**Kick-off: bare frame for a 10-inch FPV quadcopter**

A hire firm that lends camera drones to film crews wants its own frame for a first-person-view quadcopter with propellers up to 10 inches (254 mm). The firm fits its own motors, electronics, camera and battery. Hired craft are tipped over on gravel, packed in a hurry and repaired overnight by whoever is on shift.

**Volume and cost:** 300 frames a year, at a factory cost of no more than €120 each.

**Size and mass:** the bare frame weighs no more than 400 g and lies assembled in a spares tray 430 x 430 x 40 mm.

**Loads:** each motor pulls up to 42 N, and one may do so alone. The battery weighs up to 2 kg and is held by 25 mm webbing straps.

**It must accept:**
- motors with four M3 holes on a 19 mm circle
- circuit boards with 30.5 mm (M3), 25.5 mm and 20 mm (M2) square hole patterns
- a pilot's camera 19 to 20 mm wide, held by M2 screws in its sides
- an action camera mount with four M3 screws on a 28 mm square
- a receiver 20 mm square and 6 mm thick
- two antenna sockets for 6.5 mm holes

**Use:**
- The pilot's camera tilts by hand from level to at least 40 degrees up, stays where it is locked, and is cushioned from the frame.
- The motor ends are protected against knocks.
- The craft flies in dry weather, from grass and gravel.

**Repair:**
- Any broken structural part can be changed with hand tools, without cutting or bonding.
- Motors come off without taking an arm apart.
- No spare exists in left and right versions.

Materials, processes and suppliers are open.

## Design

## What one motor does to the frame

The hard case is one motor pulling 42 N while the others idle. With the motor 138 mm from the row where its arm joins the body, the root moment is 42 x 138 = 5.8 N m. The body must carry that without a heavy centre block, because the whole frame may weigh only 400 g.

Propellers set the plan. Motors 264 mm apart fore and aft leave 10 mm between 254 mm discs. The front pair stands 337 mm apart and the rear pair 319 mm, so every disc passes at least 5 mm outside the body plates in plan.

## Choosing arms and sheet

| Choice | Option | At the brief's limits | Result |
|---|---|---|---|
| Arm | Flat bar, 20 x 6 mm | 5.8 N m / 120 mm³ = 48 MPa; second moment 360 mm⁴ | Loses: flexible, and 120 mm² of section |
| Arm | Two upright trusses, 25 mm deep at the root | About 7,200 mm⁴ from 65 mm² of chords | Chosen |
| Arm position | Under the body | Adds 25 mm, about 59 mm in all | Loses: tray is 40 mm |
| Arm position | Between two body plates | 34 mm in all | Chosen |
| Arm joint | Folding | Adds pivots and play; fixed arms already fit the tray | Loses |
| Sheet | Carbon-epoxy | Seven times as stiff and far stronger, but much dearer | Chosen only for the bottom plate and the lower motor plates, where thrust asks for it; loses elsewhere on the €120 aim |
| Sheet | Phenolic laminate | Cheap, insulating, does not screen antennas | Chosen for all other sheet pieces; the top plate's strength is still to be shown, as reported below |

The cheap sheet is soft, so stiffness has to come from depth. That is the main reason for upright trusses.

## Arms as triangles

Each arm's two trusses start 84 mm apart and close at 32 degrees toward the motor. Sideways load therefore becomes push and pull along them instead of bending 4 mm sheet.

A truss tapers from 25 to 10 mm, as the moment does. Its chords are 4 x 4 mm. At the root each truss carries 21 N x 144 mm = 3.0 N m, and 3.0 N m / 21 mm / 16 mm² gives 9 MPa. Near the tip the same sum gives about 7 MPa. Window corners see more.

The body plates take the root moment as a couple, 27.5 mm apart between their middles: 3.0 N m / 27.5 mm = 110 N at each tab. About 7 mm² of tab end bears on the slot, so the pressure is 15 MPa. Neither plate can hold an arm alone.

The joints are dry, so a truss can be replaced. A standoff on each side of a root pulls the plates onto the truss's shoulders. The shoulders measure 25.1 ±0.05 mm and the standoffs 25 +0/-0.05 mm, so the nip is 0.05 to 0.2 mm and never loose.

## Motor ends that open from below

Two 2 mm plates, 10 mm apart, hold the truss tips. The upper one seats the motor. The lower one has a 21 mm window with 6.2 mm scallops, so 5.7 mm screw heads pass straight up to the motor.

A soft bumper covers the outer end and pulls off by hand. The motor pattern is turned 25 degrees. Turning two upper plates over mirrors it, so one piece serves all four arms.

## Camera tilt without a hinge pin

An aluminium cheek stands on each side of the nose. A laminate holder in it carries a silicone damper, whose 13.4 mm neck turns in a 13 mm bore. The camera's own side screws press the damper between the camera and a small outer plate, which locks the tilt.

A 20 g camera with its centre 10 mm off the axis needs 0.002 N m, or 0.01 N m at 5 g. The grip is estimated at 0.2 N m slack and 0.8 N m locked, both still to be tested. Wings on the damper meet lugs in the cheek at 45 degrees each way.

## Pieces, materials and processes

| Piece | Per frame | Material | Process | What it asks of the shape |
|---|---|---|---|---|
| Bottom plate | 1 | Carbon-epoxy, 2.5 mm | Routed | Rounded windows, relieved slot corners |
| Top plate | 1 | Phenolic laminate, 2.5 mm | Routed | As the bottom plate |
| Truss | 8 | Phenolic laminate, 4 mm | Routed | 0.9 mm inside radii for a 1.5 mm cutter |
| Upper motor plate | 4 | Phenolic laminate, 2 mm | Routed | As the body plates |
| Lower motor plate | 4 | Carbon-epoxy, 2 mm | Routed | As the body plates |
| Damper holder | 2 | Phenolic laminate, 1.5 mm | Routed, countersunk | Flat |
| Camera plate | 2 | Phenolic laminate, 1 mm | Routed | Flat |
| Camera cheek | 2 | Aluminium 7075-T6 | Milled, anodised | Recesses open to one side |
| Camera damper | 2 | Silicone | Compression moulded | Split plate forms the neck |
| Bumper | 4 | TPU | Injection moulded | 0.5 degree draft, beads that strip |
| Battery pad | 1 | Silicone, 2 mm | Laser-cut | Flat, adhesive-backed |
| Receiver mount | 1 | PA12 | Powder printed | No tool for 300 a year |

Only the bumper, at 1,200 a year plus spares, and the damper, at 600, get moulds. Everything else comes from cutter paths or a printer.

Standoffs, screws, nuts, board grommets and two O-rings are bought. Four broaching nuts under the top plate take the action camera mount.

## Boards, battery and wires

Three board places stand 70 mm apart. The middle one has four M3 screws with eight silicone grommets for two boards. Its screws end 5.5 mm below the top plate.

Motor wires run along the arms and can be tied through the truss windows. Three pairs of slots take the straps. The battery lead drops through a 25 x 13.5 mm window, with a slot behind it for the balance lead. The receiver sits in a tray at the tail.

## Building it and mending it

1. Screw the standoffs and the board stack to the bottom plate.
2. Build each arm with its motor plates and bumper, and lower its root tabs into the bottom plate.
3. Add the camera cheeks, the receiver mount and its O-rings.
4. Press the nuts into the top plate, lower it over the eight tabs, and drive sixteen M3 and four M2 screws.
5. Stick on the pad.

Changing a truss means taking out those twenty screws, lifting the top plate and undoing three more screws at the motor end. I accept that in return for arms held by both plates.

## Verdict against the brief

| Target | Verdict |
|---|---|
| 300 a year | Met: two small moulds, no other hard tooling |
| €120 | Not costed; phenolic sheet, bought hardware and few moulds serve it, but the five carbon-epoxy plates below work against it |
| 400 g | Met: 383 g, from 124.4 cm³ of phenolic sheet at 1.4 g/cm³ (174 g), 62.7 cm³ of carbon-epoxy at 1.6 g/cm³ (100 g) and 109 g of other pieces. These are nominal thicknesses and densities, and the 17 g in hand must cover sheet tolerance and the feet asked for below, so the first frames must be weighed |
| Tray 430 x 430 x 40 mm | Met: 389 x 376 x 34 mm |
| 42 N on any motor | **Missed**, for want of a sum for the top plate. One loaded arm is estimated to put 76 MPa in a phenolic bottom plate, against about 50 MPa for that sheet, and 42 MPa in a phenolic lower motor plate, which leaves little in hand. Both are therefore carbon-epoxy: woven sheet bears about 110 MPa even at 45 degrees to its fibres, and far more along them. But stiffer plates change how the load is shared, and the phenolic top plate takes the other half of each root couple. A new thrust sum, top plate and phenolic upper motor plates included, and load tests come before any flight. If the top plate falls short it needs carbon-epoxy too, which the model doesn't have; that adds 55 cm³ x 0.2 g/cm³ = 11 g, for 394 g before feet. Before release the frame must be costed against the €120 limit; carbon-epoxy conducts, so wiring and antenna range need checking |
| 2 kg battery, 25 mm straps | Straps fit (31.5 mm slots); strength to be tested with the thrust case |
| 254 mm propellers | Met: 10 mm between discs |
| Motor, board, camera, receiver and antenna fittings | Met: 19 mm motor circle; 30.5, 25.5 and 20 mm board squares; camera dampers 18.8 mm apart that slide out to 20.2 mm; 28 mm action camera square; receiver tray 20.5 mm square and 6.4 mm deep; two 6.5 mm antenna holes |
| Tilt to 40 degrees | Met: 45 degrees. A 19 mm high camera may reach 8 mm behind the axis (corner at 12.4 mm, plates at 12.5 mm); a deeper one uses slots 6 mm further forward |
| Tilt stays locked, camera cushioned | To be tested |
| Protected motor ends | To be tested; the bumper guards the plates, not the motor above them. Whether the motor needs guarding too is still to be asked of the firm; that would take a taller bumper |
| Dry weather, grass and gravel | To be tested; the craft stands on its bottom screw heads, which will wear. To save their key sockets for repairs it needs feet, which aren't in the model yet |
| Repair with hand tools | Met, with the screws above and fresh threadlocker, if a spare top plate is stocked with its nuts and pad already fitted |
| Motors off without opening an arm | Met: pull the bumper |
| No left and right spares | Met: every piece used on both sides is symmetrical or works turned over |

design.py (build123d, millimetres) builds the pieces and their assembly, and ends with product, the parts list, where each made piece names the folder of its shop programs. Its other words: bodies: what moves as one, the first standing still; joins: how the copies of a body hold; joints: a tree, each at 0 in the pose drawn; holds_by: the pair that keeps a setting, or hand, or load; stops: copies that meet at the end of a range; order: each copy with the way it comes from, and how far; show: about six seconds of the product at work; carries: the load of its use; yearly: how many are made in a year; spec: the ratings, loads, sizes and flows of such a product.

FILE: design.py
"""Frame kit for a 10-inch FPV quadcopter, with two upright trusses in each arm. The nose points to -y."""
import functools
import math

from build123d import *


CARBON, PHENOLIC = "carbon fibre epoxy laminate", "phenolic laminate"
BODY_T, TRUSS_T, MOTOR_T, SIDE_T, PAD_T = 2.5, 4, 2, 1.5, 2  # truss sheet is gauged to +-0.05, so that a spare fits every slot
M3, M3_PITCH, M3_HOLE, M3_HEAD_D, M3_HEAD_H, M3_KEY = 3, 0.5, 3.2, 5.7, 1.65, 2  # ISO 7380
M2, M2_PITCH, M2_HOLE, M2_HEAD_D, M2_HEAD_H, M2_KEY = 2, 0.4, 2.2, 3.5, 1.3, 1.3
SUNK_D, SUNK_RIM, SUNK_TORX = 3.5, 0.1, 1.75  # small countersunk M2 head, 90 degrees, Torx T6
BODY_SCREW, TIP_SCREW, STACK_SCREW, CHEEK_SCREW, CLAMP_SCREW = 8, 6, 22, 6, 5  # lengths
NUT_D, NUT_H, NUT_SHANK_H, NUT_HOLE = 5.56, 1.5, 1.53, 4.25  # M3 broaching nut for laminates
NUT_SHANK_D = NUT_HOLE + 0.05  # the knurl is 4.68 over its crests and cuts into the plate
HEX_NUT_AF, HEX_NUT_H = 5.5, 2.4  # ISO 4032 M3
LOCK_NUT_H, LOCK_NUT_COLLAR = 4, (5.2, 4.4)  # ISO 10511 M3
STANDOFF_D, BODY_GAP, TIP_GAP = 4.5, 25, 10
STANDOFF_UNDER = 0.05  # standoffs are matched: never over length, and this much under at most
STANDOFF_THREAD = 8  # at each end of the long standoffs
INSIDE_R = 1.2  # least corner radius of a window in the plates

# Heights above the floor; the frame stands on its bottom screw heads
BOTTOM_Z = M3_HEAD_H
DECK_Z = BOTTOM_Z + BODY_T
TOP_Z = DECK_Z + BODY_GAP
ROOF_Z = TOP_Z + BODY_T
TIP_RISE = (BODY_GAP - TIP_GAP) / 2  # both chords taper alike, so a truss fits either way up
TIP_Z = DECK_Z + TIP_RISE
SEAT_Z = TIP_Z + TIP_GAP + MOTOR_T

# Arms: x, y of the motor and heading, for the left side; 254 mm propellers clear each other by 10
FRONT_ARM, REAR_ARM = (168.5, -132, -16.2), (159.5, 132, 20)
ARM_LENGTH, ROOT_SPACING, TRUSS_ANGLE = 138, 84, 16
POST_SPACING = 16  # of the two standoffs beside a root
TAIL_POST_SPACING, TAIL_POST_SHIFT = 18.4, 1

# Tab and slot joints
ROOT_SLOT, TIP_SLOT = 9, 6.5
TAB_PLAY, LEAD_IN = 0.1, 0.3
# Each shoulder stands proud of the standoffs, and the screws spring the plates onto it: by 0.05 to 0.2 in all, over every tolerance
NIP, SHOULDER_LIMIT = 0.05, 0.05  # at each shoulder, and the gauge's +- over the two
RELIEF_D, RELIEF_INSET = 1, (0.45, 0.15)  # drilled in a slot's corners, toward its sides, so that its ends keep 3.4 to bear on
NOTCH_R = 0.9  # routed into the shoulder beside each tab, whose ends stay flat down to their roots

# Truss: lengths run from the middle of the root tab
TRUSS_HEEL, TAPER_FROM, TAPER_TO, TIP_TAB, TRUSS_TOE = -11, 8, 113, 123.5, 130.5
CHORD, WEB, TRUSS_WINDOW_R = 4, 4, 0.9
WINDOWS_FROM, WINDOWS_TO = -3.5, 110
TRUSS_POSTS = (30.5, 61.5, 86)
DIAGONALS, DIAGONAL_ANGLE = (13.5, 48.5, 75.5), 31  # where each crosses half height

# Motor plates: x runs out along the arm from the motor's axis; corners are x, y, radius
MOTOR_PLATE = [(-30, 0, 2), (-25.2, 16.8, 2), (-11, 15.6, 90), (21.3, 21, 4), (16.2, 0, 60)]
MOTOR_PCD, MOTOR_CLOCKING, MOTOR_BORE = 19, 25, 7.5  # 19 mm motor pattern, 4 x M3
INNER_POST, CORNER_POST = (-22, 0), (16, 16)
DRIVER_WINDOW, DRIVER_WINDOW_R = 21, 6  # its corners
DRIVER_HOLE = 6.2  # scallops that pass a motor screw's head straight up before the bumper goes on

# Bumper
BUMPER_WALL, BUMPER_PLAY, BUMPER_LIP, BUMPER_FROM = 1.8, 0.1, 2, -3.8
BUMPER_FLOOR, BUMPER_HOLE = 2, 6.2  # the floor, and its holes round the corner screws' heads
BEAD, BEAD_L, BEAD_LAND, BEAD_LEAD = 0.7, 11, 0.3, 30  # snaps over the lower motor plate, and lets go at 45 degrees
BUMPER_H = BUMPER_FLOOR + TIP_GAP + 2 * MOTOR_T + BUMPER_LIP
BUMPER_DRAFT = 0.5

# Body plates: the left half from nose to tail; corners are x, y, radius
NOSE_Y = -199.8
BODY_FRONT = [(0, NOSE_Y, 0), (17, NOSE_Y, 2), (20.3, -192.5, 8), (19.2, -174, 150), (20.8, -158, 8), (36, -142, 6), (36, -95.5, 95), (63, -50.5, 7)]
TOP_WAIST = [(58, -42, 8), (59, -30, 8), (43.8, -24.5, 8)]  # with a lobe for an antenna
BOTTOM_WAIST = [(43, -21.5, 20)]
BODY_REAR = [(35, 7.5, 52), (60.5, 42.5, 7), (29.8, 84.5, 95), (25, 145, 9), (0, 140, 60)]
LENS_NOTCH_R, LENS_NOTCH_Y = 12, -205
NOSE_WINDOW = [(0, -181.5, 0), (8, -181.5, 2), (8, -145.5, 3), (0, -145.5, 0)]

# Top plate and battery pad
ACTION_CAMERA_Y, ACTION_CAMERA_SQUARE = -167, 28  # action camera mount, 4 x M3
ANTENNA, ANTENNA_D = (50, -34.7), 6.5  # SMA bulkhead socket
STRAP_X, STRAP_Y, STRAP_PITCH, STRAP_SLOT, STRAP_R = 27.5, -2.5, 65, (5, 31.5), 2  # 25 mm webbing
CENTRE_WINDOWS = [
    [(0, -119.5, 0), (16, -119.5, 3.5), (0, -79.5, INSIDE_R)],
    [(0, -54.5, INSIDE_R), (8.5, -34.7, INSIDE_R), (0, -25, INSIDE_R)]]
SIDE_WINDOWS = [
    [(15.5, -93), (15.5, -42), (5.7, -67.5)],
    [(15.5, -12.5), (15.5, 7.5), (6.7, -2.5)],
    [(6.3, 19), (15.5, 30), (15.5, 48), (6.3, 37)]]
LEAD_WINDOW_Y, LEAD_WINDOW, LEAD_WINDOW_R = 81.3, (25, 13.5), 5.5
VEE_APEX, VEE_END, VEE_W, VEE_HOLE_Y, VEE_HOLE_D = 50.5, (11, 65), 2.5, 62, M3_HOLE
BALANCE_Y, BALANCE_PITCH, BALANCE_HALF, BALANCE_W = 103.5, 6, 11.5, 3  # S-shaped slot for the balance lead
PAD_OUTLINE = [(0, -100.5, 0), (22.5, -100.5, 9), (22.5, 95.5, 9), (0, 95.5, 0)]
PAD_MARGIN = 1.5  # round each window of the plate
PAD_VEE_WINDOW = [(0, 45.5, 2), (16, 67.3, 2), (0, 67.3, 0)]

# Bottom plate
STACK_Y, STACK_PITCH = -6, 70
STACK_M3, STACK_M2_LARGE, STACK_M2_SMALL = 30.5, 25.5, 20  # square board patterns
BOTTOM_CENTRE_WINDOWS = [
    [(0, -102, 0), (17, -102, 4), (0, -85, 2)],
    [(0, -67, 2), (22, -45.5, 2), (0, -45.5, 0)],
    [(0, 32, 0), (22.5, 32, 2), (0, 54.5, 2)],
    [(0, 73.5, 2), (14, 87.5, 3), (10, 112, 3), (0, 112, 0)]]
BOTTOM_SIDE_WINDOWS = [
    [(22.5, -90.5, INSIDE_R), (40, -46.5, 3.8), (8.5, -76.5, INSIDE_R)],
    [(8.5, 64, INSIDE_R), (31, 41.5, 3), (22, 77.5, INSIDE_R)]]
FLEX_CORNER, FLEX_LEG, FLEX_R, FLEX_W = 22, 12, 5, 2.5  # slots that ease the middle board's corners

# Stack: a nut clamps each screw to the bottom plate, and each board rides on four grommets of its own, barrel to barrel.
# Boards 1.6 thick with 4 mm holes lie 3.8 above the plate and 6.8 apart
ISOLATOR_D, ISOLATOR_H, ISOLATOR_FLANGE, ISOLATOR_NECK, BOARD_T = 6, 6.6, 1.5, 4.2, 1.6
ISOLATOR_SQUEEZE = 0.2  # at each of the three faces where the grommets bear
ISOLATOR_Z = DECK_Z + HEX_NUT_H - ISOLATOR_SQUEEZE
LOCK_NUT_Z = ISOLATOR_Z + 2 * (ISOLATOR_H - ISOLATOR_SQUEEZE)

# Camera cage: in its pieces x runs aft from the tilt axis, y up, and z toward the camera.
# The camera's own M2 x 6 side screws go in from outside, through the cheek's window, the camera plate and the damper.
# Slack, they let the camera tilt against 0.2 N m. At 0.08 N m they squeeze the damper between plate and camera,
# which swells its neck in the holder and presses its wings on it: that locks the tilt to 0.8 N m, and only silicone meets the frame.
CAMERA_Y, CAMERA_Z = -201.5, DECK_Z + BODY_GAP / 2
CAMERA_W = 19  # micro FPV cameras, 19 to 20 wide
TILT_RANGE = 45  # each way from level, so that every piece serves both sides
CHEEK_X, CHEEK_T, CHEEK_R, CHEEK_BORE_R = 11.5, 4, 14.5, 12.5
FOOT_FROM, FOOT_TO, FOOT_H = NOSE_Y - CAMERA_Y - TAB_PLAY, 15.8, 3.5
FOOT_SCREWS, FOOT_NOTCH_DEPTH = (5.9, 13.5), 1.5
FOOT_RELIEF_D, FOOT_RELIEF_INSET = 1.5, 0.4
BOSS_Y = BODY_GAP / 2 - FOOT_H
POCKET_FRONT_R, FLOOR_T = 10, 0.8  # the floor's thickness
WINDOW_L, WINDOW_H, FLOOR_TO = 20, 13.6, 3.6  # the floor's window, and where the floor ends
CLAMP_R, LUG_R, EAR_R = 9, 2, 2.7  # the clamp screws only fasten the holder
HOLDER_BORE, HOLDER_PLAY = 13, 0.2
DAMPER_FACE, DAMPER_NOTCH_R, DAMPER_CORNER = (21, 16), 2, 1  # the notches pass the clamp screws
DAMPER_GRIP, DAMPER_NIP = 0.2, 0.1  # a side: of its neck by the holder, and of its face by a 19 mm camera
DAMPER_SLIDE = 0.7  # its room to slide outward in the holder, of which a 20 mm camera takes 0.6
WING_R, WING_CORNER, WING_T = 9, 1.5, 0.7
PLATE_T, PLATE_PLAY, PLATE_INSET = 1, 0.4, 0.3  # it ends inside the damper's wings, which alone meet the lugs
PEG_X, PEG_HOLE, PEG_GRIP = 7.1, 1.5, 0.3
PLATE_Z = FLOOR_T + DAMPER_SLIDE
LUG_T = PLATE_Z + PLATE_T + WING_T
FACE_Z = CHEEK_X + CHEEK_T - CAMERA_W / 2 + DAMPER_NIP
CAMERA_SLOTS, CAMERA_SLOT_L = [(-2.6, 2.8), (-2.6, -2.8), (3.4, 0)], 4.2  # M2 camera screws; a deep camera takes the front slots

# Receiver mount, for a satellite receiver 20 square and 6 thick
SLEEVE_D, SLEEVE_FOOT_D, SLEEVE_PLAY, MOUNT_LIFT, MOUNT_WALL = 8.5, 6.8, 0.4, 3.5, 1.6
RING_CORD, RING_SQUEEZE = 2, 0.4  # an O-ring over each sleeve holds the mount down, and takes up the print's +-0.3
SLEEVE_H = BODY_GAP - RING_CORD + RING_SQUEEZE
TRAY, TRAY_H, TRAY_GAP, TRAY_CABLE, TRAY_R, KEEL_H = 20.5, 8, 3, (6, 3.5), 0.5, 2
FINGER_W, FINGER_T, LIP, LIP_LAND, LIP_LEAD = 8, 0.9, 0.8, 0.4, 30  # two fingers snap over the receiver
TIE_SLOT = (4.5, 3)  # frees each side of them, and takes 2.5 mm cable ties round a receiver of another size


# ---------------------------------------------------------------- places

def both_sides(x, y, heading):
    return [Location((x, y), heading), Location((-x, y), 180 - heading)]


MOTORS = both_sides(*FRONT_ARM) + both_sides(*REAR_ARM)
ARM_ROOTS = [Location((-ARM_LENGTH, side * ROOT_SPACING / 2), -side * TRUSS_ANGLE) for side in (1, -1)]
ROOTS = [motor * root for motor in MOTORS for root in ARM_ROOTS]
TIP_POSTS = [INNER_POST, CORNER_POST, (CORNER_POST[0], -CORNER_POST[1])]
CHEEK_SCREWS = [(side * (CHEEK_X + CHEEK_T / 2), CAMERA_Y + aft) for side in (1, -1) for aft in FOOT_SCREWS]


def posts_beside(root):
    at_tail = root.position.Y > LEAD_WINDOW_Y
    shift, spacing = (TAIL_POST_SHIFT, TAIL_POST_SPACING) if at_tail else (0, POST_SPACING)
    return [tuple((root * Pos(shift, side * spacing / 2)).position)[:2] for side in (1, -1)]


def square(y, size):
    return [(i * size / 2, y + j * size / 2) for i in (1, -1) for j in (1, -1)]


BODY_POSTS = [post for root in ROOTS for post in posts_beside(root)]
MOUNT_X, MOUNT_Y = max((post for post in BODY_POSTS if post[0] > 0), key=lambda post: post[1])
STACK_POSTS = square(STACK_Y, STACK_M3)
ACTION_CAMERA_NUTS = square(ACTION_CAMERA_Y, ACTION_CAMERA_SQUARE)
LUGS = [(0, CLAMP_R), (0, -CLAMP_R)]
PEGS = [(PEG_X, 0), (-PEG_X, 0)]


# ---------------------------------------------------------------- sketches

def rounded(corners):
    """A polygon whose corners are (x, y, radius)."""
    with BuildSketch() as sketch:
        with BuildLine():
            FilletPolyline(*[c[:2] for c in corners], radius=[c[2] for c in corners], close=True)
        make_face()
    face = sketch.face()
    return face if face.normal_at().Z > 0 else -face


def symmetric(half, flip=(-1, 1)):
    """The whole outline from one half, whose first and last corner lie on the line of symmetry."""
    other = [(x * flip[0], y * flip[1], r) for x, y, r in half[-2:0:-1]]
    ends = [[corner] if corner[2] else [] for corner in (half[0], half[-1])]
    return rounded(ends[0] + half[1:-1] + ends[1] + other)


def left_and_right(corners):
    return [rounded([(side * x, y, r) for x, y, r in corners]) for side in (1, -1)]


def channel(points, radius, width):
    """A slot with round ends along a line with rounded bends."""
    with BuildLine() as path:
        FilletPolyline(*points, radius=radius)
    with BuildSketch() as sketch:
        SlotArc(path.wire(), width)
    return sketch.sketch


def tab_slot(length):
    width = TRUSS_T + TAB_PLAY
    with BuildSketch() as sketch:
        Rectangle(length, width)
        with GridLocations(length - 2 * RELIEF_INSET[0], width - 2 * RELIEF_INSET[1], 2, 2):
            Circle(RELIEF_D / 2)
    return sketch.sketch


def body_blank(waist):
    """What the top and the bottom plate share."""
    with BuildSketch() as sketch:
        add(symmetric(BODY_FRONT + waist + BODY_REAR))
        with Locations((0, LENS_NOTCH_Y)):
            Circle(LENS_NOTCH_R, mode=Mode.SUBTRACT)
        add(symmetric(NOSE_WINDOW), mode=Mode.SUBTRACT)
        with Locations(*ROOTS):
            add(tab_slot(ROOT_SLOT), mode=Mode.SUBTRACT)
        with Locations(*BODY_POSTS):
            Circle(M3_HOLE / 2, mode=Mode.SUBTRACT)
        with Locations(*CHEEK_SCREWS):
            Circle(M2_HOLE / 2, mode=Mode.SUBTRACT)
    return sketch.sketch


def battery_windows():
    """The top plate's windows under the battery, which the pad repeats."""
    with BuildSketch() as sketch:
        add([symmetric(half) for half in CENTRE_WINDOWS])
        for window in SIDE_WINDOWS:
            add(left_and_right([(x, y, INSIDE_R) for x, y in window]))
        with Locations((0, LEAD_WINDOW_Y)):
            RectangleRounded(*LEAD_WINDOW, LEAD_WINDOW_R)
    return sketch.sketch


def motor_outline(grow=0):
    outline = symmetric(MOTOR_PLATE, flip=(1, -1))
    return Face(outline.outer_wire().offset_2d(grow)) if grow else outline


def motor_blank():
    """What the upper and the lower motor plate share."""
    with BuildSketch() as sketch:
        add(motor_outline())
        with Locations(*[root * Pos(TIP_TAB, 0) for root in ARM_ROOTS]):
            add(tab_slot(TIP_SLOT), mode=Mode.SUBTRACT)
        with Locations(*TIP_POSTS):
            Circle(M3_HOLE / 2, mode=Mode.SUBTRACT)
    return sketch.sketch


def cheek_outline():
    """The ring, notched for the body plates, with a foot on each of them."""
    with BuildSketch() as sketch:
        Circle(CHEEK_R)
        with Locations((FOOT_FROM, 0)), GridLocations(0, BODY_GAP - FOOT_H, 1, 2):
            Rectangle(FOOT_TO - FOOT_FROM, FOOT_H, align=(Align.MIN, Align.CENTER))
        with Locations((FOOT_FROM, 0)), GridLocations(0, BODY_GAP + BODY_T, 1, 2):
            Rectangle(FOOT_TO, BODY_T, align=(Align.MIN, Align.CENTER), mode=Mode.SUBTRACT)
        fillet([v for v in sketch.vertices() if math.isclose(abs(v.Y), BOSS_Y) and v.X < CHEEK_R], INSIDE_R)
        with Locations((sum(FOOT_SCREWS) / 2, 0)), GridLocations(0, BODY_GAP, 1, 2):
            SlotOverall(2 * FOOT_NOTCH_DEPTH, 2 * INSIDE_R, rotation=90, mode=Mode.SUBTRACT)
        with Locations((FOOT_FROM + FOOT_RELIEF_INSET, 0)), GridLocations(0, BODY_GAP + 2 * FOOT_RELIEF_INSET, 1, 2):
            Circle(FOOT_RELIEF_D / 2, mode=Mode.SUBTRACT)
    return sketch.sketch


def kinks(sketch):
    """The vertices at which two edges meet at an angle."""
    def headings(vertex):
        return [edge.tangent_at(t) for edge in sketch.edges() for t in (0, 1) if (edge @ t - Vector(vertex)).length < 1e-4]
    return [v for v in sketch.vertices() if headings(v)[0].cross(headings(v)[-1]).length > 0.01]


def cheek_bore(inset=0):
    """The ring's bore between the bosses of the feet, narrowing toward the front."""
    with BuildSketch() as sketch:
        Rectangle(CHEEK_R, 2 * (BOSS_Y - inset), align=(Align.MIN, Align.CENTER))
        Circle(CHEEK_BORE_R - inset, mode=Mode.INTERSECT)
        with Locations((POCKET_FRONT_R - CHEEK_BORE_R, 0)):
            Circle(POCKET_FRONT_R - inset)
    return sketch.sketch


def cheek_seat(inset=0):
    """The holder's seat: the bore, with an ear over each lug."""
    with BuildSketch() as sketch:
        add(cheek_bore(inset))
        with Locations(*LUGS):
            Circle(EAR_R - inset)
        fillet(kinks(sketch), INSIDE_R)
    return sketch.sketch


def cheek_pocket():
    """Where the damper's wings and the camera plate turn: the bore, less the lugs of the clamp screws."""
    with BuildSketch() as sketch:
        add(cheek_bore())
        with Locations(*LUGS):
            Circle(LUG_R, mode=Mode.SUBTRACT)
        fillet(kinks(sketch), INSIDE_R)
    return sketch.sketch


def cheek_window():
    """What is open right through, for the camera's screws and their key."""
    with BuildSketch() as sketch:
        with Locations((FLOOR_TO, 0)):
            Rectangle(CHEEK_R, 2 * BOSS_Y, align=(Align.MIN, Align.CENTER))
        Circle(CHEEK_BORE_R, mode=Mode.INTERSECT)
        SlotOverall(WINDOW_L, WINDOW_H)
        fillet([v for v in kinks(sketch) if abs(v.Y) > WINDOW_H / 2 + 1], INSIDE_R)
    return sketch.sketch


def winged_hub(hub_r, inset=0):
    """A hub with a wing fore and aft; with no inset, the wings' corners meet the cheek's lugs at the ends of the tilt."""
    reach = WING_R - WING_CORNER
    to_lug = math.degrees(math.acos((reach ** 2 + CLAMP_R ** 2 - (LUG_R + WING_CORNER) ** 2) / (2 * reach * CLAMP_R)))
    half = 90 - TILT_RANGE - to_lug
    with BuildLine() as spine:
        CenterArc((0, 0), reach, -half, 2 * half)
    with BuildSketch() as sketch:
        Circle(hub_r)
        with PolarLocations(0, 2):
            SlotArc(spine.wire(), 2 * (WING_CORNER - inset))
        fillet(kinks(sketch), INSIDE_R)
    return sketch.sketch


def camera_slots():
    with BuildSketch() as sketch:
        with Locations(*CAMERA_SLOTS):
            SlotOverall(CAMERA_SLOT_L, M2_HOLE)
    return sketch.sketch


# ---------------------------------------------------------------- made pieces

@functools.cache
def make_top_plate():
    bend = BALANCE_PITCH / 2 - 0.1
    front, rear = BALANCE_Y - BALANCE_PITCH, BALANCE_Y + BALANCE_PITCH
    serpentine = [(-BALANCE_HALF, front), (BALANCE_HALF, front), (BALANCE_HALF, BALANCE_Y),
                  (-BALANCE_HALF, BALANCE_Y), (-BALANCE_HALF, rear), (BALANCE_HALF, rear)]
    with BuildPart() as plate:
        with BuildSketch():
            add(body_blank(TOP_WAIST))
            add(battery_windows(), mode=Mode.SUBTRACT)
            with Locations((0, STRAP_Y)), GridLocations(2 * STRAP_X, STRAP_PITCH, 2, 3):
                RectangleRounded(*STRAP_SLOT, STRAP_R, mode=Mode.SUBTRACT)
            add(channel([(-VEE_END[0], VEE_END[1]), (0, VEE_APEX), VEE_END], VEE_W, VEE_W), mode=Mode.SUBTRACT)
            add(channel(serpentine, bend, BALANCE_W), mode=Mode.SUBTRACT)
        extrude(amount=BODY_T)
        with Locations(ANTENNA, (-ANTENNA[0], ANTENNA[1])):
            Hole(ANTENNA_D / 2)
        with Locations(*ACTION_CAMERA_NUTS):
            Hole(NUT_HOLE / 2)
        with Locations((0, VEE_HOLE_Y)):
            Hole(VEE_HOLE_D / 2)
    return plate.part


@functools.cache
def make_bottom_plate():
    stacks = [STACK_Y + k * STACK_PITCH for k in (-1, 0, 1)]
    ease = channel([(FLEX_CORNER - FLEX_LEG, FLEX_CORNER), (FLEX_CORNER, FLEX_CORNER), (FLEX_CORNER, FLEX_CORNER - FLEX_LEG)], FLEX_R, FLEX_W)
    with BuildPart() as plate:
        with BuildSketch():
            add(body_blank(BOTTOM_WAIST))
            add([symmetric(half) for half in BOTTOM_CENTRE_WINDOWS], mode=Mode.SUBTRACT)
            for window in BOTTOM_SIDE_WINDOWS:
                add(left_and_right(window), mode=Mode.SUBTRACT)
            with Locations((0, STACK_Y)), PolarLocations(0, 4):
                add(ease, mode=Mode.SUBTRACT)
        extrude(amount=BODY_T)
        for size, hole in ((STACK_M3, M3_HOLE), (STACK_M2_LARGE, M2_HOLE), (STACK_M2_SMALL, M2_HOLE)):
            with Locations(*[at for y in stacks for at in square(y, size)]):
                Hole(hole / 2)
    return plate.part


@functools.cache
def make_truss():
    """Lies flat: x along the arm, y up from the bottom plate."""
    tip_top, middle = TIP_RISE + TIP_GAP, BODY_GAP / 2
    web_field = [(WINDOWS_FROM, CHORD), (TAPER_FROM, CHORD), (TAPER_TO, TIP_RISE + CHORD), (TAPER_TO, tip_top - CHORD),
                 (TAPER_FROM, BODY_GAP - CHORD), (WINDOWS_FROM, BODY_GAP - CHORD)]
    root, tip = (-NIP, BODY_GAP + NIP), (TIP_RISE - NIP, tip_top + NIP)
    tabs = [(0, ROOT_SLOT - TAB_PLAY, *root, BODY_T - NIP), (TIP_TAB, TIP_SLOT - TAB_PLAY, *tip, MOTOR_T - NIP)]
    with BuildSketch() as windows:
        Polygon(*web_field, align=None)
        with Locations((WINDOWS_TO, 0)):
            Rectangle(TAPER_TO, BODY_GAP, align=Align.MIN, mode=Mode.SUBTRACT)
        with Locations(*[(x, middle) for x in TRUSS_POSTS]):
            Rectangle(WEB, BODY_GAP, mode=Mode.SUBTRACT)
        for x, start, end in zip(DIAGONALS, (TRUSS_HEEL, *TRUSS_POSTS), TRUSS_POSTS):
            with Locations((x, middle)):
                Rectangle((end - start) / math.cos(math.radians(DIAGONAL_ANGLE)), WEB, rotation=-DIAGONAL_ANGLE, mode=Mode.SUBTRACT)
        offset(amount=-TRUSS_WINDOW_R, kind=Kind.INTERSECTION)
        offset(amount=TRUSS_WINDOW_R)
    with BuildPart() as truss:
        with BuildSketch():
            add(rounded([(TRUSS_HEEL, root[0], LEAD_IN), (TAPER_FROM, root[0], 0), (TAPER_TO, tip[0], 10), (TRUSS_TOE, tip[0], LEAD_IN),
                         (TRUSS_TOE, tip[1], LEAD_IN), (TAPER_TO, tip[1], 10), (TAPER_FROM, root[1], 0), (TRUSS_HEEL, root[1], LEAD_IN)]))
            for x, length, low, high, height in tabs:
                with Locations((x, (low + high) / 2)):
                    RectangleRounded(length, high - low + 2 * height, LEAD_IN)
                    with GridLocations(length + 2 * NOTCH_R, high - low, 2, 2):
                        Circle(NOTCH_R, mode=Mode.SUBTRACT)
            add(windows.sketch, mode=Mode.SUBTRACT)
        extrude(amount=TRUSS_T)
    return truss.part


@functools.cache
def make_upper_motor_plate():
    with BuildPart() as plate:
        extrude(motor_blank(), MOTOR_T)
        Hole(MOTOR_BORE / 2)
        with PolarLocations(MOTOR_PCD / 2, 4, MOTOR_CLOCKING):
            Hole(M3_HOLE / 2)
    return plate.part


@functools.cache
def make_lower_motor_plate():
    """Its scallops suit the upper plate either way up."""
    with BuildPart() as plate:
        with BuildSketch():
            add(motor_blank())
            RectangleRounded(DRIVER_WINDOW, DRIVER_WINDOW, DRIVER_WINDOW_R, mode=Mode.SUBTRACT)
            for clocking in (MOTOR_CLOCKING, -MOTOR_CLOCKING):
                with PolarLocations(MOTOR_PCD / 2, 4, clocking):
                    Circle(DRIVER_HOLE / 2, mode=Mode.SUBTRACT)
        extrude(amount=MOTOR_T)
    return plate.part


def bumper_form(grow, floor):
    """The motor plate's outer end, grown and drafted, from floor up to the bumper's rim."""
    with BuildPart() as form:
        with BuildSketch(Plane.XY.offset(floor)):
            add(motor_outline(grow))
        extrude(amount=BUMPER_H - floor, taper=-BUMPER_DRAFT)
        split(bisect_by=Plane((BUMPER_FROM, 0, BUMPER_H / 2), z_dir=Vector(1, 0, 0).rotate(Axis.Y, -2 * BUMPER_DRAFT)))
    return form.part


def bumper_beads():
    """A ramped bead in each side wall, just above the lower motor plate."""
    start, end = (Vector(x, y) for x, y, _ in MOTOR_PLATE[2:4])
    along = (end - start).normalized()
    middle = start + along * ((CORNER_POST[0] / 2 - start.X) / along.X) + Vector(0, 0, BUMPER_FLOOR + MOTOR_T)
    root, crest = -BUMPER_WALL / 2, BEAD - BUMPER_PLAY
    rise = crest + BUMPER_PLAY
    with BuildPart() as beads:
        with BuildSketch(Plane(middle, x_dir=(along.Y, -along.X, 0), z_dir=-along)):
            Polygon((root, root + BUMPER_PLAY), (crest, rise), (crest, rise + BEAD_LAND),
                    (root, rise + BEAD_LAND + (crest - root) / math.tan(math.radians(BEAD_LEAD))), align=None)
        extrude(amount=BEAD_L / 2, both=True)
        mirror(about=Plane.XZ)
    return beads.part


@functools.cache
def make_bumper():
    """Stands on its floor, round the motor's axis. It pushes on from below and pulls off by hand."""
    with BuildPart() as bumper:
        add(bumper_form(BUMPER_PLAY + BUMPER_WALL, 0))
        add(bumper_form(BUMPER_PLAY, BUMPER_FLOOR), mode=Mode.SUBTRACT)
        add(bumper_beads())
        with BuildSketch():
            with Locations(*TIP_POSTS[1:]):
                Circle(BUMPER_HOLE / 2)
        extrude(amount=BUMPER_FLOOR, mode=Mode.SUBTRACT)
    return bumper.part


@functools.cache
def make_camera_cheek():
    """Turned over, it serves the other side."""
    with BuildPart() as cheek:
        extrude(cheek_outline(), CHEEK_T)
        extrude(cheek_window(), CHEEK_T, mode=Mode.SUBTRACT)
        for recess, floor in ((cheek_seat(), LUG_T), (cheek_pocket(), FLOOR_T)):
            with BuildSketch(Plane.XY.offset(floor)):
                add(recess)
            extrude(amount=CHEEK_T - floor, mode=Mode.SUBTRACT)
        with Locations(*LUGS):
            Hole(M2 / 2)
        with Locations(*[Pos(aft, side * BODY_GAP / 2, CHEEK_T / 2) * Rot(-90 * side, 0, 0) for aft in FOOT_SCREWS for side in (1, -1)]):
            Hole(M2 / 2, FOOT_H + 3 * M2_PITCH)
    return cheek.part


@functools.cache
def make_damper_holder():
    """Lies hard on the cheek's lugs; its screws' heads are flush, and the damper's face turns over them."""
    with BuildPart() as holder:
        extrude(cheek_seat(HOLDER_PLAY), SIDE_T)
        Hole(HOLDER_BORE / 2)  # round, so that the damper can turn with the camera
        with Locations(Pos(0, 0, SIDE_T)), Locations(*LUGS):
            CounterSinkHole(M2_HOLE / 2, SUNK_D / 2 + SUNK_RIM, counter_sink_angle=90)
    return holder.part


@functools.cache
def make_camera_damper():
    """A grommet of 60 Shore A, in the cheek's coordinates: pegs, wings, a neck for the holder, and a face for the camera."""
    neck_r, wing_z, face_from = HOLDER_BORE / 2 + DAMPER_GRIP, PLATE_Z + PLATE_T, LUG_T + SIDE_T + DAMPER_SLIDE
    with BuildPart() as damper:
        with BuildSketch(Plane.XY.offset(wing_z)):
            add(winged_hub(neck_r))
        extrude(amount=WING_T)
        with BuildSketch(Plane.XY.offset(LUG_T)):
            Circle(neck_r)
        extrude(amount=face_from - LUG_T)
        with BuildSketch(Plane.XY.offset(face_from)) as face:
            SlotOverall(*DAMPER_FACE)
            with Locations(*LUGS):
                Circle(DAMPER_NOTCH_R, mode=Mode.SUBTRACT)
            fillet(kinks(face), DAMPER_CORNER)
        extrude(amount=FACE_Z - face_from)
        with BuildSketch(Plane.XY.offset(wing_z)):
            with Locations(*PEGS):
                Circle((PEG_HOLE + PEG_GRIP) / 2)
        extrude(amount=-PLATE_T)
        extrude(camera_slots(), FACE_Z, mode=Mode.SUBTRACT)
    return damper.part


@functools.cache
def make_camera_plate():
    """The heads of the camera's screws bear on it. Its wings are wider than the holder's bore."""
    with BuildPart() as plate:
        with BuildSketch():
            add(winged_hub(CLAMP_R - LUG_R - PLATE_PLAY, PLATE_INSET))
            add(camera_slots(), mode=Mode.SUBTRACT)
        extrude(amount=PLATE_T)
        with Locations(*PEGS):
            Hole(PEG_HOLE / 2)
    return plate.part


@functools.cache
def make_battery_pad():
    with BuildSketch() as windows:
        add(battery_windows())
        offset(amount=PAD_MARGIN)
    with BuildPart() as pad:
        with BuildSketch():
            add(symmetric(PAD_OUTLINE))
            add(windows.sketch, mode=Mode.SUBTRACT)
            add(symmetric(PAD_VEE_WINDOW), mode=Mode.SUBTRACT)
        extrude(amount=PAD_T)
    return pad.part


@functools.cache
def make_receiver_mount():
    """Two sleeves that slip over the rearmost standoffs, a bridge, and a tray on a keel, with two snap fingers."""
    outside, floor, rim = TRAY + 2 * MOUNT_WALL, MOUNT_LIFT + MOUNT_WALL, MOUNT_LIFT + TRAY_H
    tray_y, on_floor = TRAY_GAP + outside / 2, (Align.CENTER, Align.CENTER, Align.MIN)
    wall, lip_top = TRAY / 2, rim + LIP_LAND + LIP / math.tan(math.radians(LIP_LEAD))
    with BuildPart() as mount:
        with BuildSketch(Plane.XY.offset(MOUNT_LIFT)):
            Rectangle(2 * MOUNT_X, SLEEVE_D - 1)
            Rectangle(outside, tray_y, align=(Align.CENTER, Align.MIN))
            with Locations((0, tray_y)):
                RectangleRounded(outside, outside, MOUNT_WALL + TRAY_R)
                with GridLocations(outside - TIE_SLOT[0], FINGER_W + TIE_SLOT[1], 2, 2):
                    Rectangle(*TIE_SLOT, mode=Mode.SUBTRACT)
        extrude(amount=TRAY_H)
        with BuildSketch(Plane.XY.offset(MOUNT_LIFT)):
            Rectangle(outside - 2 * TIE_SLOT[0], TRAY_GAP + outside, align=(Align.CENTER, Align.MIN))
        extrude(amount=-KEEL_H)
        with BuildSketch(Plane.XY.offset(floor)):
            with Locations((0, tray_y)):
                RectangleRounded(TRAY, TRAY, TRAY_R)
                Rectangle(outside, FINGER_W)
        extrude(amount=TRAY_H, mode=Mode.SUBTRACT)
        with Locations((0, 0, rim - TRAY_CABLE[1])):
            Box(TRAY_CABLE[0], 2 * tray_y, TRAY_H, align=on_floor, mode=Mode.SUBTRACT)
        with BuildSketch(Plane.XZ.offset(-tray_y)):
            Polygon((wall, floor), (wall + MOUNT_WALL, floor), (wall + FINGER_T, floor + MOUNT_WALL - FINGER_T), (wall + FINGER_T, lip_top), (wall, lip_top),
                    (wall - LIP, rim + LIP_LAND), (wall - LIP, rim), (wall, rim), align=None)
            mirror(about=Plane.YZ)
        extrude(amount=FINGER_W / 2, both=True)
        with GridLocations(2 * MOUNT_X, 0, 2, 1):
            Cone(SLEEVE_FOOT_D / 2, SLEEVE_D / 2, MOUNT_LIFT, align=on_floor)
            with Locations((0, 0, MOUNT_LIFT)):
                Cylinder(SLEEVE_D / 2, SLEEVE_H - MOUNT_LIFT, align=on_floor)
            Hole((STANDOFF_D + SLEEVE_PLAY) / 2)
    return mount.part


# ---------------------------------------------------------------- bought pieces

@functools.cache
def make_button_screw(length, d=M3, head_d=M3_HEAD_D, head_h=M3_HEAD_H, key=M3_KEY):
    lead, rim, crown = 0.12 * d, 0.15 * head_h, 0.2 * head_d
    with BuildPart() as screw:
        with BuildSketch(Plane.XZ):
            with BuildLine():
                Polyline((crown, head_h), (0, head_h), (0, -length), (d / 2 - lead, -length), (d / 2, lead - length), (d / 2, 0), (head_d / 2, 0), (head_d / 2, rim))
                RadiusArc((head_d / 2, rim), (crown, head_h), -0.6 * head_d)
            make_face()
        revolve(axis=Axis.Z)
        with BuildSketch(Plane.XY.offset(head_h)):
            RegularPolygon(key / 2, 6, major_radius=False)
        extrude(amount=-0.6 * head_h, mode=Mode.SUBTRACT)
    return screw.part


def make_cheek_screw():
    return make_button_screw(CHEEK_SCREW, M2, M2_HEAD_D, M2_HEAD_H, M2_KEY)


@functools.cache
def make_clamp_screw():
    """Its origin is the top of its head."""
    cone_to = -SUNK_RIM - (SUNK_D - M2) / 2
    with BuildPart() as screw:
        with BuildSketch(Plane.XZ):
            Polygon((0, 0), (0, -CLAMP_SCREW), (M2 / 2, -CLAMP_SCREW), (M2 / 2, cone_to), (SUNK_D / 2, -SUNK_RIM), (SUNK_D / 2, 0), align=None)
        revolve(axis=Axis.Z)
        with BuildSketch():
            RegularPolygon(SUNK_TORX / 2, 6)  # its six lobes
        extrude(amount=0.7 * cone_to, mode=Mode.SUBTRACT)
    return screw.part


@functools.cache
def make_stack_isolator():
    """A flight-controller grommet: a tapered flange that pulls through the board, a groove, and a barrel."""
    bore, neck, outer = M3_HOLE / 2, ISOLATOR_NECK / 2, ISOLATOR_D / 2
    with BuildPart() as isolator:
        with BuildSketch(Plane.XZ):
            Polygon((bore, 0), ((neck + outer) / 2, 0), (outer, ISOLATOR_FLANGE / 2), (outer, ISOLATOR_H), (bore, ISOLATOR_H), align=None)
            with Locations((neck, ISOLATOR_FLANGE)):
                Rectangle(outer, BOARD_T, align=Align.MIN, mode=Mode.SUBTRACT)
        revolve(axis=Axis.Z)
    return isolator.part


@functools.cache
def make_mount_ring():
    with BuildPart() as ring:
        Torus((STANDOFF_D + RING_CORD) / 2, RING_CORD / 2)
    return ring.part


@functools.cache
def make_standoff(length):
    with BuildPart() as standoff:
        Cylinder(STANDOFF_D / 2, length, align=(Align.CENTER, Align.CENTER, Align.MIN))
        with Locations(Pos(0, 0, length), Rot(180, 0, 0)):
            Hole(M3 / 2, min(STANDOFF_THREAD, length))
    return standoff.part


@functools.cache
def make_press_nut():
    with BuildPart() as nut:
        Cylinder(NUT_D / 2, NUT_H, align=(Align.CENTER, Align.CENTER, Align.MIN))
        Cylinder(NUT_SHANK_D / 2, NUT_SHANK_H, align=(Align.CENTER, Align.CENTER, Align.MAX))
        Hole(M3 / 2)
    return nut.part


@functools.cache
def make_hex_nut():
    with BuildPart() as nut:
        with BuildSketch():
            RegularPolygon(HEX_NUT_AF / 2, 6, major_radius=False)
        extrude(amount=HEX_NUT_H)
        Hole(M3 / 2)
    return nut.part


@functools.cache
def make_lock_nut():
    with BuildPart() as nut:
        add(make_hex_nut())
        with Locations((0, 0, HEX_NUT_H)):
            Cone(*[d / 2 for d in LOCK_NUT_COLLAR], LOCK_NUT_H - HEX_NUT_H, align=(Align.CENTER, Align.CENTER, Align.MIN))
        Hole(M3 / 2)
    return nut.part


# ---------------------------------------------------------------- assembly

OVER = Rot(180, 0, 0)
TRUSS_UPRIGHT = Pos(0, TRUSS_T / 2, DECK_Z) * Rot(90, 0, 0)
# Two upper plates are turned over, so that the motor patterns of neighbouring arms are mirror images
MOTOR_SEATS = [motor * (Pos(0, 0, SEAT_Z) * OVER if turned else Pos(0, 0, SEAT_Z - MOTOR_T)) for motor, turned in zip(MOTORS, (False, True, True, False))]
CAGE_RIGHT = Plane.YZ.location * Pos(CAMERA_Y, CAMERA_Z, -CHEEK_X - CHEEK_T)
CAGES = [Pos(0, 0, 2 * CAMERA_Z) * Rot(0, 180, 0) * CAGE_RIGHT, CAGE_RIGHT]

if __name__ == "__main__":
    assembly = Compound(children=[
        Pos(0, 0, BOTTOM_Z) * make_bottom_plate(),  # Bottom plate-1
        Pos(0, 0, TOP_Z) * make_top_plate(),  # Top plate-1
        Pos(0, 0, ROOF_Z) * make_battery_pad(),  # Battery pad-1
        *[root * TRUSS_UPRIGHT * make_truss() for root in ROOTS],  # Truss
        *[Pos(*post, DECK_Z) * make_standoff(BODY_GAP) for post in BODY_POSTS],  # Body standoff
        *[Pos(*post, BOTTOM_Z) * OVER * make_button_screw(BODY_SCREW) for post in BODY_POSTS],  # Body screw
        *[Pos(*post, ROOF_Z) * make_button_screw(BODY_SCREW) for post in BODY_POSTS],  # Body screw
        *[seat * make_upper_motor_plate() for seat in MOTOR_SEATS],  # Upper motor plate
        *[motor * Pos(0, 0, TIP_Z - MOTOR_T) * make_lower_motor_plate() for motor in MOTORS],  # Lower motor plate
        *[motor * Pos(0, 0, TIP_Z - MOTOR_T - BUMPER_FLOOR) * make_bumper() for motor in MOTORS],  # Bumper
        *[motor * Pos(*post, TIP_Z) * make_standoff(TIP_GAP) for motor in MOTORS for post in TIP_POSTS],  # Tip standoff
        *[motor * Pos(*post, SEAT_Z) * make_button_screw(TIP_SCREW) for motor in MOTORS for post in TIP_POSTS],  # Tip screw
        *[motor * Pos(*post, TIP_Z - MOTOR_T) * OVER * make_button_screw(TIP_SCREW) for motor in MOTORS for post in TIP_POSTS],  # Tip screw
        *[cage * make_camera_cheek() for cage in CAGES],  # Camera cheek
        *[cage * Pos(0, 0, LUG_T) * make_damper_holder() for cage in CAGES],  # Damper holder
        *[cage * make_camera_damper() for cage in CAGES],  # Camera damper
        *[cage * Pos(0, 0, PLATE_Z) * make_camera_plate() for cage in CAGES],  # Camera plate
        *[cage * Pos(*lug, LUG_T + SIDE_T) * make_clamp_screw() for cage in CAGES for lug in LUGS],  # Clamp screw
        *[Pos(*at, BOTTOM_Z) * OVER * make_cheek_screw() for at in CHEEK_SCREWS],  # Cheek screw
        *[Pos(*at, ROOF_Z) * make_cheek_screw() for at in CHEEK_SCREWS],  # Cheek screw
        *[Pos(*at, TOP_Z) * OVER * make_press_nut() for at in ACTION_CAMERA_NUTS],  # Press nut
        *[Pos(*at, BOTTOM_Z) * OVER * make_button_screw(STACK_SCREW) for at in STACK_POSTS],  # Stack screw
        *[Pos(*at, DECK_Z) * make_hex_nut() for at in STACK_POSTS],  # Post nut
        *[Pos(*at, ISOLATOR_Z) * make_stack_isolator() for at in STACK_POSTS],  # Stack isolator
        *[Pos(*at, LOCK_NUT_Z + ISOLATOR_SQUEEZE) * OVER * make_stack_isolator() for at in STACK_POSTS],  # Stack isolator
        *[Pos(*at, LOCK_NUT_Z) * make_lock_nut() for at in STACK_POSTS],  # Stack nut
        Pos(0, MOUNT_Y, DECK_Z) * make_receiver_mount(),  # Receiver mount-1
        *[Pos(side * MOUNT_X, MOUNT_Y, (DECK_Z + SLEEVE_H + TOP_Z) / 2) * make_mount_ring() for side in (1, -1)],  # Mount ring
    ])


# ---------------------------------------------------------------- product

def copies(name, first, last):
    return [f"{name}-{n}" for n in range(first, last + 1)]


def put(names, way, travel):
    return {"put": names, "from": way, "travel": travel}


def thread(male, d, pitch, start, end):
    return {"male": male, "d": d, "pitch": pitch, "from": [0, 0, start], "to": [0, 0, end]}


UP, DOWN = [0, 0, 1], [0, 0, -1]
SIDES = {"left": 1, "right": 2}


def arm_steps(n):
    return {"group": f"arm {n}", "steps": [
        {"put": [f"Lower motor plate-{n}"]},
        put(copies("Tip standoff", 3 * n - 2, 3 * n), UP, 30),
        put(copies("Tip screw", 3 * n + 10, 3 * n + 12), DOWN, 15),
        put(copies("Truss", 2 * n - 1, 2 * n), UP, 30),
        put([f"Upper motor plate-{n}"], UP, 20),
        put(copies("Tip screw", 3 * n - 2, 3 * n), UP, 15),
        put([f"Bumper-{n}"], DOWN, 25)]}


def cage_steps(side, n):
    inside, outside = ([way if side == "right" else -way, 0, 0] for way in (1, -1))
    return {"group": f"cage {side}", "steps": [
        {"put": [f"Damper holder-{n}"]},
        put([f"Camera damper-{n}"], inside, 10),
        put([f"Camera plate-{n}"], outside, 10),
        put([f"Camera cheek-{n}"], outside, 10),
        put(copies("Clamp screw", 2 * n - 1, 2 * n), inside, 10)]}


def sheet(folder, material=PHENOLIC):
    return {"folder": folder, "material": material, "finish": "#3a3a3c plastic"}


product = {
    "name": "10-inch truss-arm FPV quadcopter frame",
    "yearly": 300,
    "pieces": {
        "Bottom plate": sheet("bottom_plate", CARBON),
        "Top plate": sheet("top_plate"),
        "Truss": sheet("truss"),
        "Upper motor plate": sheet("upper_motor_plate"),
        "Lower motor plate": sheet("lower_motor_plate", CARBON),
        "Camera plate": sheet("camera_plate"),
        "Damper holder": sheet("damper_holder"),
        "Camera cheek": {"folder": "camera_cheek", "material": "aluminium 7075-T6", "finish": "black anodised"},
        "Camera damper": {"folder": "camera_damper", "material": "silicone", "finish": "black rubber"},
        "Battery pad": {"folder": "battery_pad", "material": "silicone", "finish": "black rubber"},
        "Bumper": {"folder": "bumper", "material": "TPU", "finish": "black plastic"},
        "Receiver mount": {"folder": "receiver_mount", "material": "PA12", "finish": "black plastic"},
        "Body standoff": {"bought": f"round aluminium standoff M3 x {BODY_GAP}, length +0/-{STANDOFF_UNDER}", "material": "aluminium 7075-T6", "finish": "black anodised",
                          "threads": [thread(False, M3, M3_PITCH, 0, STANDOFF_THREAD), thread(False, M3, M3_PITCH, BODY_GAP, BODY_GAP - STANDOFF_THREAD)]},
        "Tip standoff": {"bought": f"round aluminium standoff M3 x {TIP_GAP}, length +0/-{STANDOFF_UNDER}", "material": "aluminium 7075-T6", "finish": "black anodised",
                         "threads": [thread(False, M3, M3_PITCH, 0, TIP_GAP)]},
        # Screws into aluminium, and the post nuts, are tightened once, with threadlocker: M3 at 0.6 N m, M2 at 0.2
        "Body screw": {"bought": f"ISO7380 M3x{BODY_SCREW}", "finish": "blackened steel"},
        "Tip screw": {"bought": f"ISO7380 M3x{TIP_SCREW}", "finish": "blackened steel"},
        "Stack screw": {"bought": f"ISO7380 M3x{STACK_SCREW}", "finish": "blackened steel"},
        "Cheek screw": {"bought": f"button head socket screw M2 x {CHEEK_SCREW}", "material": "bolt steel 23MnB4", "finish": "blackened steel",
                        "threads": [thread(True, M2, M2_PITCH, 0, -CHEEK_SCREW)]},
        "Clamp screw": {"bought": f"small-head countersunk Torx screw M2 x {CLAMP_SCREW}", "material": "bolt steel 23MnB4", "finish": "blackened steel",
                        "threads": [thread(True, M2, M2_PITCH, -SUNK_RIM - (SUNK_D - M2) / 2, -CLAMP_SCREW)]},
        "Post nut": {"bought": "ISO4032 M3", "finish": "blackened steel"},
        "Stack isolator": {"bought": f"silicone flight-controller grommet M3 x {ISOLATOR_H}", "material": "silicone", "finish": "black rubber"},
        "Mount ring": {"bought": f"ORING {STANDOFF_D}x{RING_CORD}", "finish": "black rubber"},
        "Stack nut": {"bought": "ISO10511 M3", "finish": "blackened steel"},
        "Press nut": {"bought": "knurled broaching nut M3 for laminates, type KF2", "material": "free-cutting steel 11SMnPb30", "finish": "blackened steel",
                      "threads": [thread(False, M3, M3_PITCH, NUT_H, -NUT_SHANK_H)]},
    },
    "bodies": {"frame": ["Bottom plate-1"], **{f"camera plate {side}": [f"Camera plate-{n}", f"Camera damper-{n}"] for side, n in SIDES.items()}},
    "joins": [
        *[[nut, "Top plate-1", "press"] for nut in copies("Press nut", 1, 4)],
        *[[f"Camera damper-{n}", f"Camera plate-{n}", "press"] for n in SIDES.values()],
        *[[f"Bumper-{n}", f"Lower motor plate-{n}", "snap"] for n in range(1, 5)],
        ["Battery pad-1", "Top plate-1", "glue"],  # the pad's own pressure-sensitive backing
    ],
    # The kit is sold without motors, camera, boards or cables: its four rotor axes are seats, and it has no drives.
    # Tilt is one axis: the builder's camera ties its two sides together, and its screws lock them
    "joints": [{"name": f"camera tilt {side}", "type": "hinge", "on": "frame", "moves": f"camera plate {side}",
                "at": [(1 if side == "left" else -1) * CHEEK_X, CAMERA_Y, CAMERA_Z], "axis": [-1, 0, 0], "range": [-TILT_RANGE, TILT_RANGE],
                "holds_by": [f"Camera damper-{n}", f"Damper holder-{n}"]} for side, n in SIDES.items()],
    "stops": [{"joint": f"camera tilt {side}", "at": end, "between": [f"Camera damper-{n}", f"Camera cheek-{n}"]}
              for side, n in SIDES.items() for end in (-TILT_RANGE, TILT_RANGE)],
    "order": [
        {"put": ["Bottom plate-1"]},
        put(copies("Body standoff", 1, 16), UP, 30),
        put(copies("Body screw", 1, 16), DOWN, 15),
        put(copies("Stack screw", 1, 4), DOWN, 25),
        put(copies("Post nut", 1, 4), UP, 25),
        put(copies("Stack isolator", 1, 4), UP, 25),
        put(copies("Stack isolator", 5, 8), UP, 25),
        put(copies("Stack nut", 1, 4), UP, 15),
        *[step for n in range(1, 5) for step in (arm_steps(n), put([f"@arm {n}"], UP, 40))],
        *[step for side, n in SIDES.items() for step in (cage_steps(side, n), put([f"@cage {side}"], UP, 40))],
        put(copies("Cheek screw", 1, 4), DOWN, 15),
        put(["Receiver mount-1"], UP, 30),
        put(copies("Mount ring", 1, 2), UP, 10),
        {"group": "top", "steps": [{"put": ["Top plate-1"]}, put(copies("Press nut", 1, 4), DOWN, 10)]},
        put(["@top"], UP, 20),
        put(copies("Body screw", 17, 32), UP, 15),
        put(copies("Cheek screw", 5, 8), UP, 15),
        put(["Battery pad-1"], UP, 15),
    ],
    "show": [{"move": {f"camera tilt {side}": angle for side in SIDES}, "seconds": 1.5} for angle in (TILT_RANGE, -15, 30, 0)],
    "carries": [{"on": ["Battery pad-1"], "newtons": 20}],  # a 2 kg battery
    "spec": {"grams": 383,
             "mates": [["Upper motor plate-1", f"PCD {MOTOR_PCD}"], ["Bottom plate-1", f"holes {STACK_M3}"]],
             "loads": [{"on": plate, "newtons": 42, "way": UP} for plate in copies("Upper motor plate", 1, 4)]},  # full thrust of each motor
}
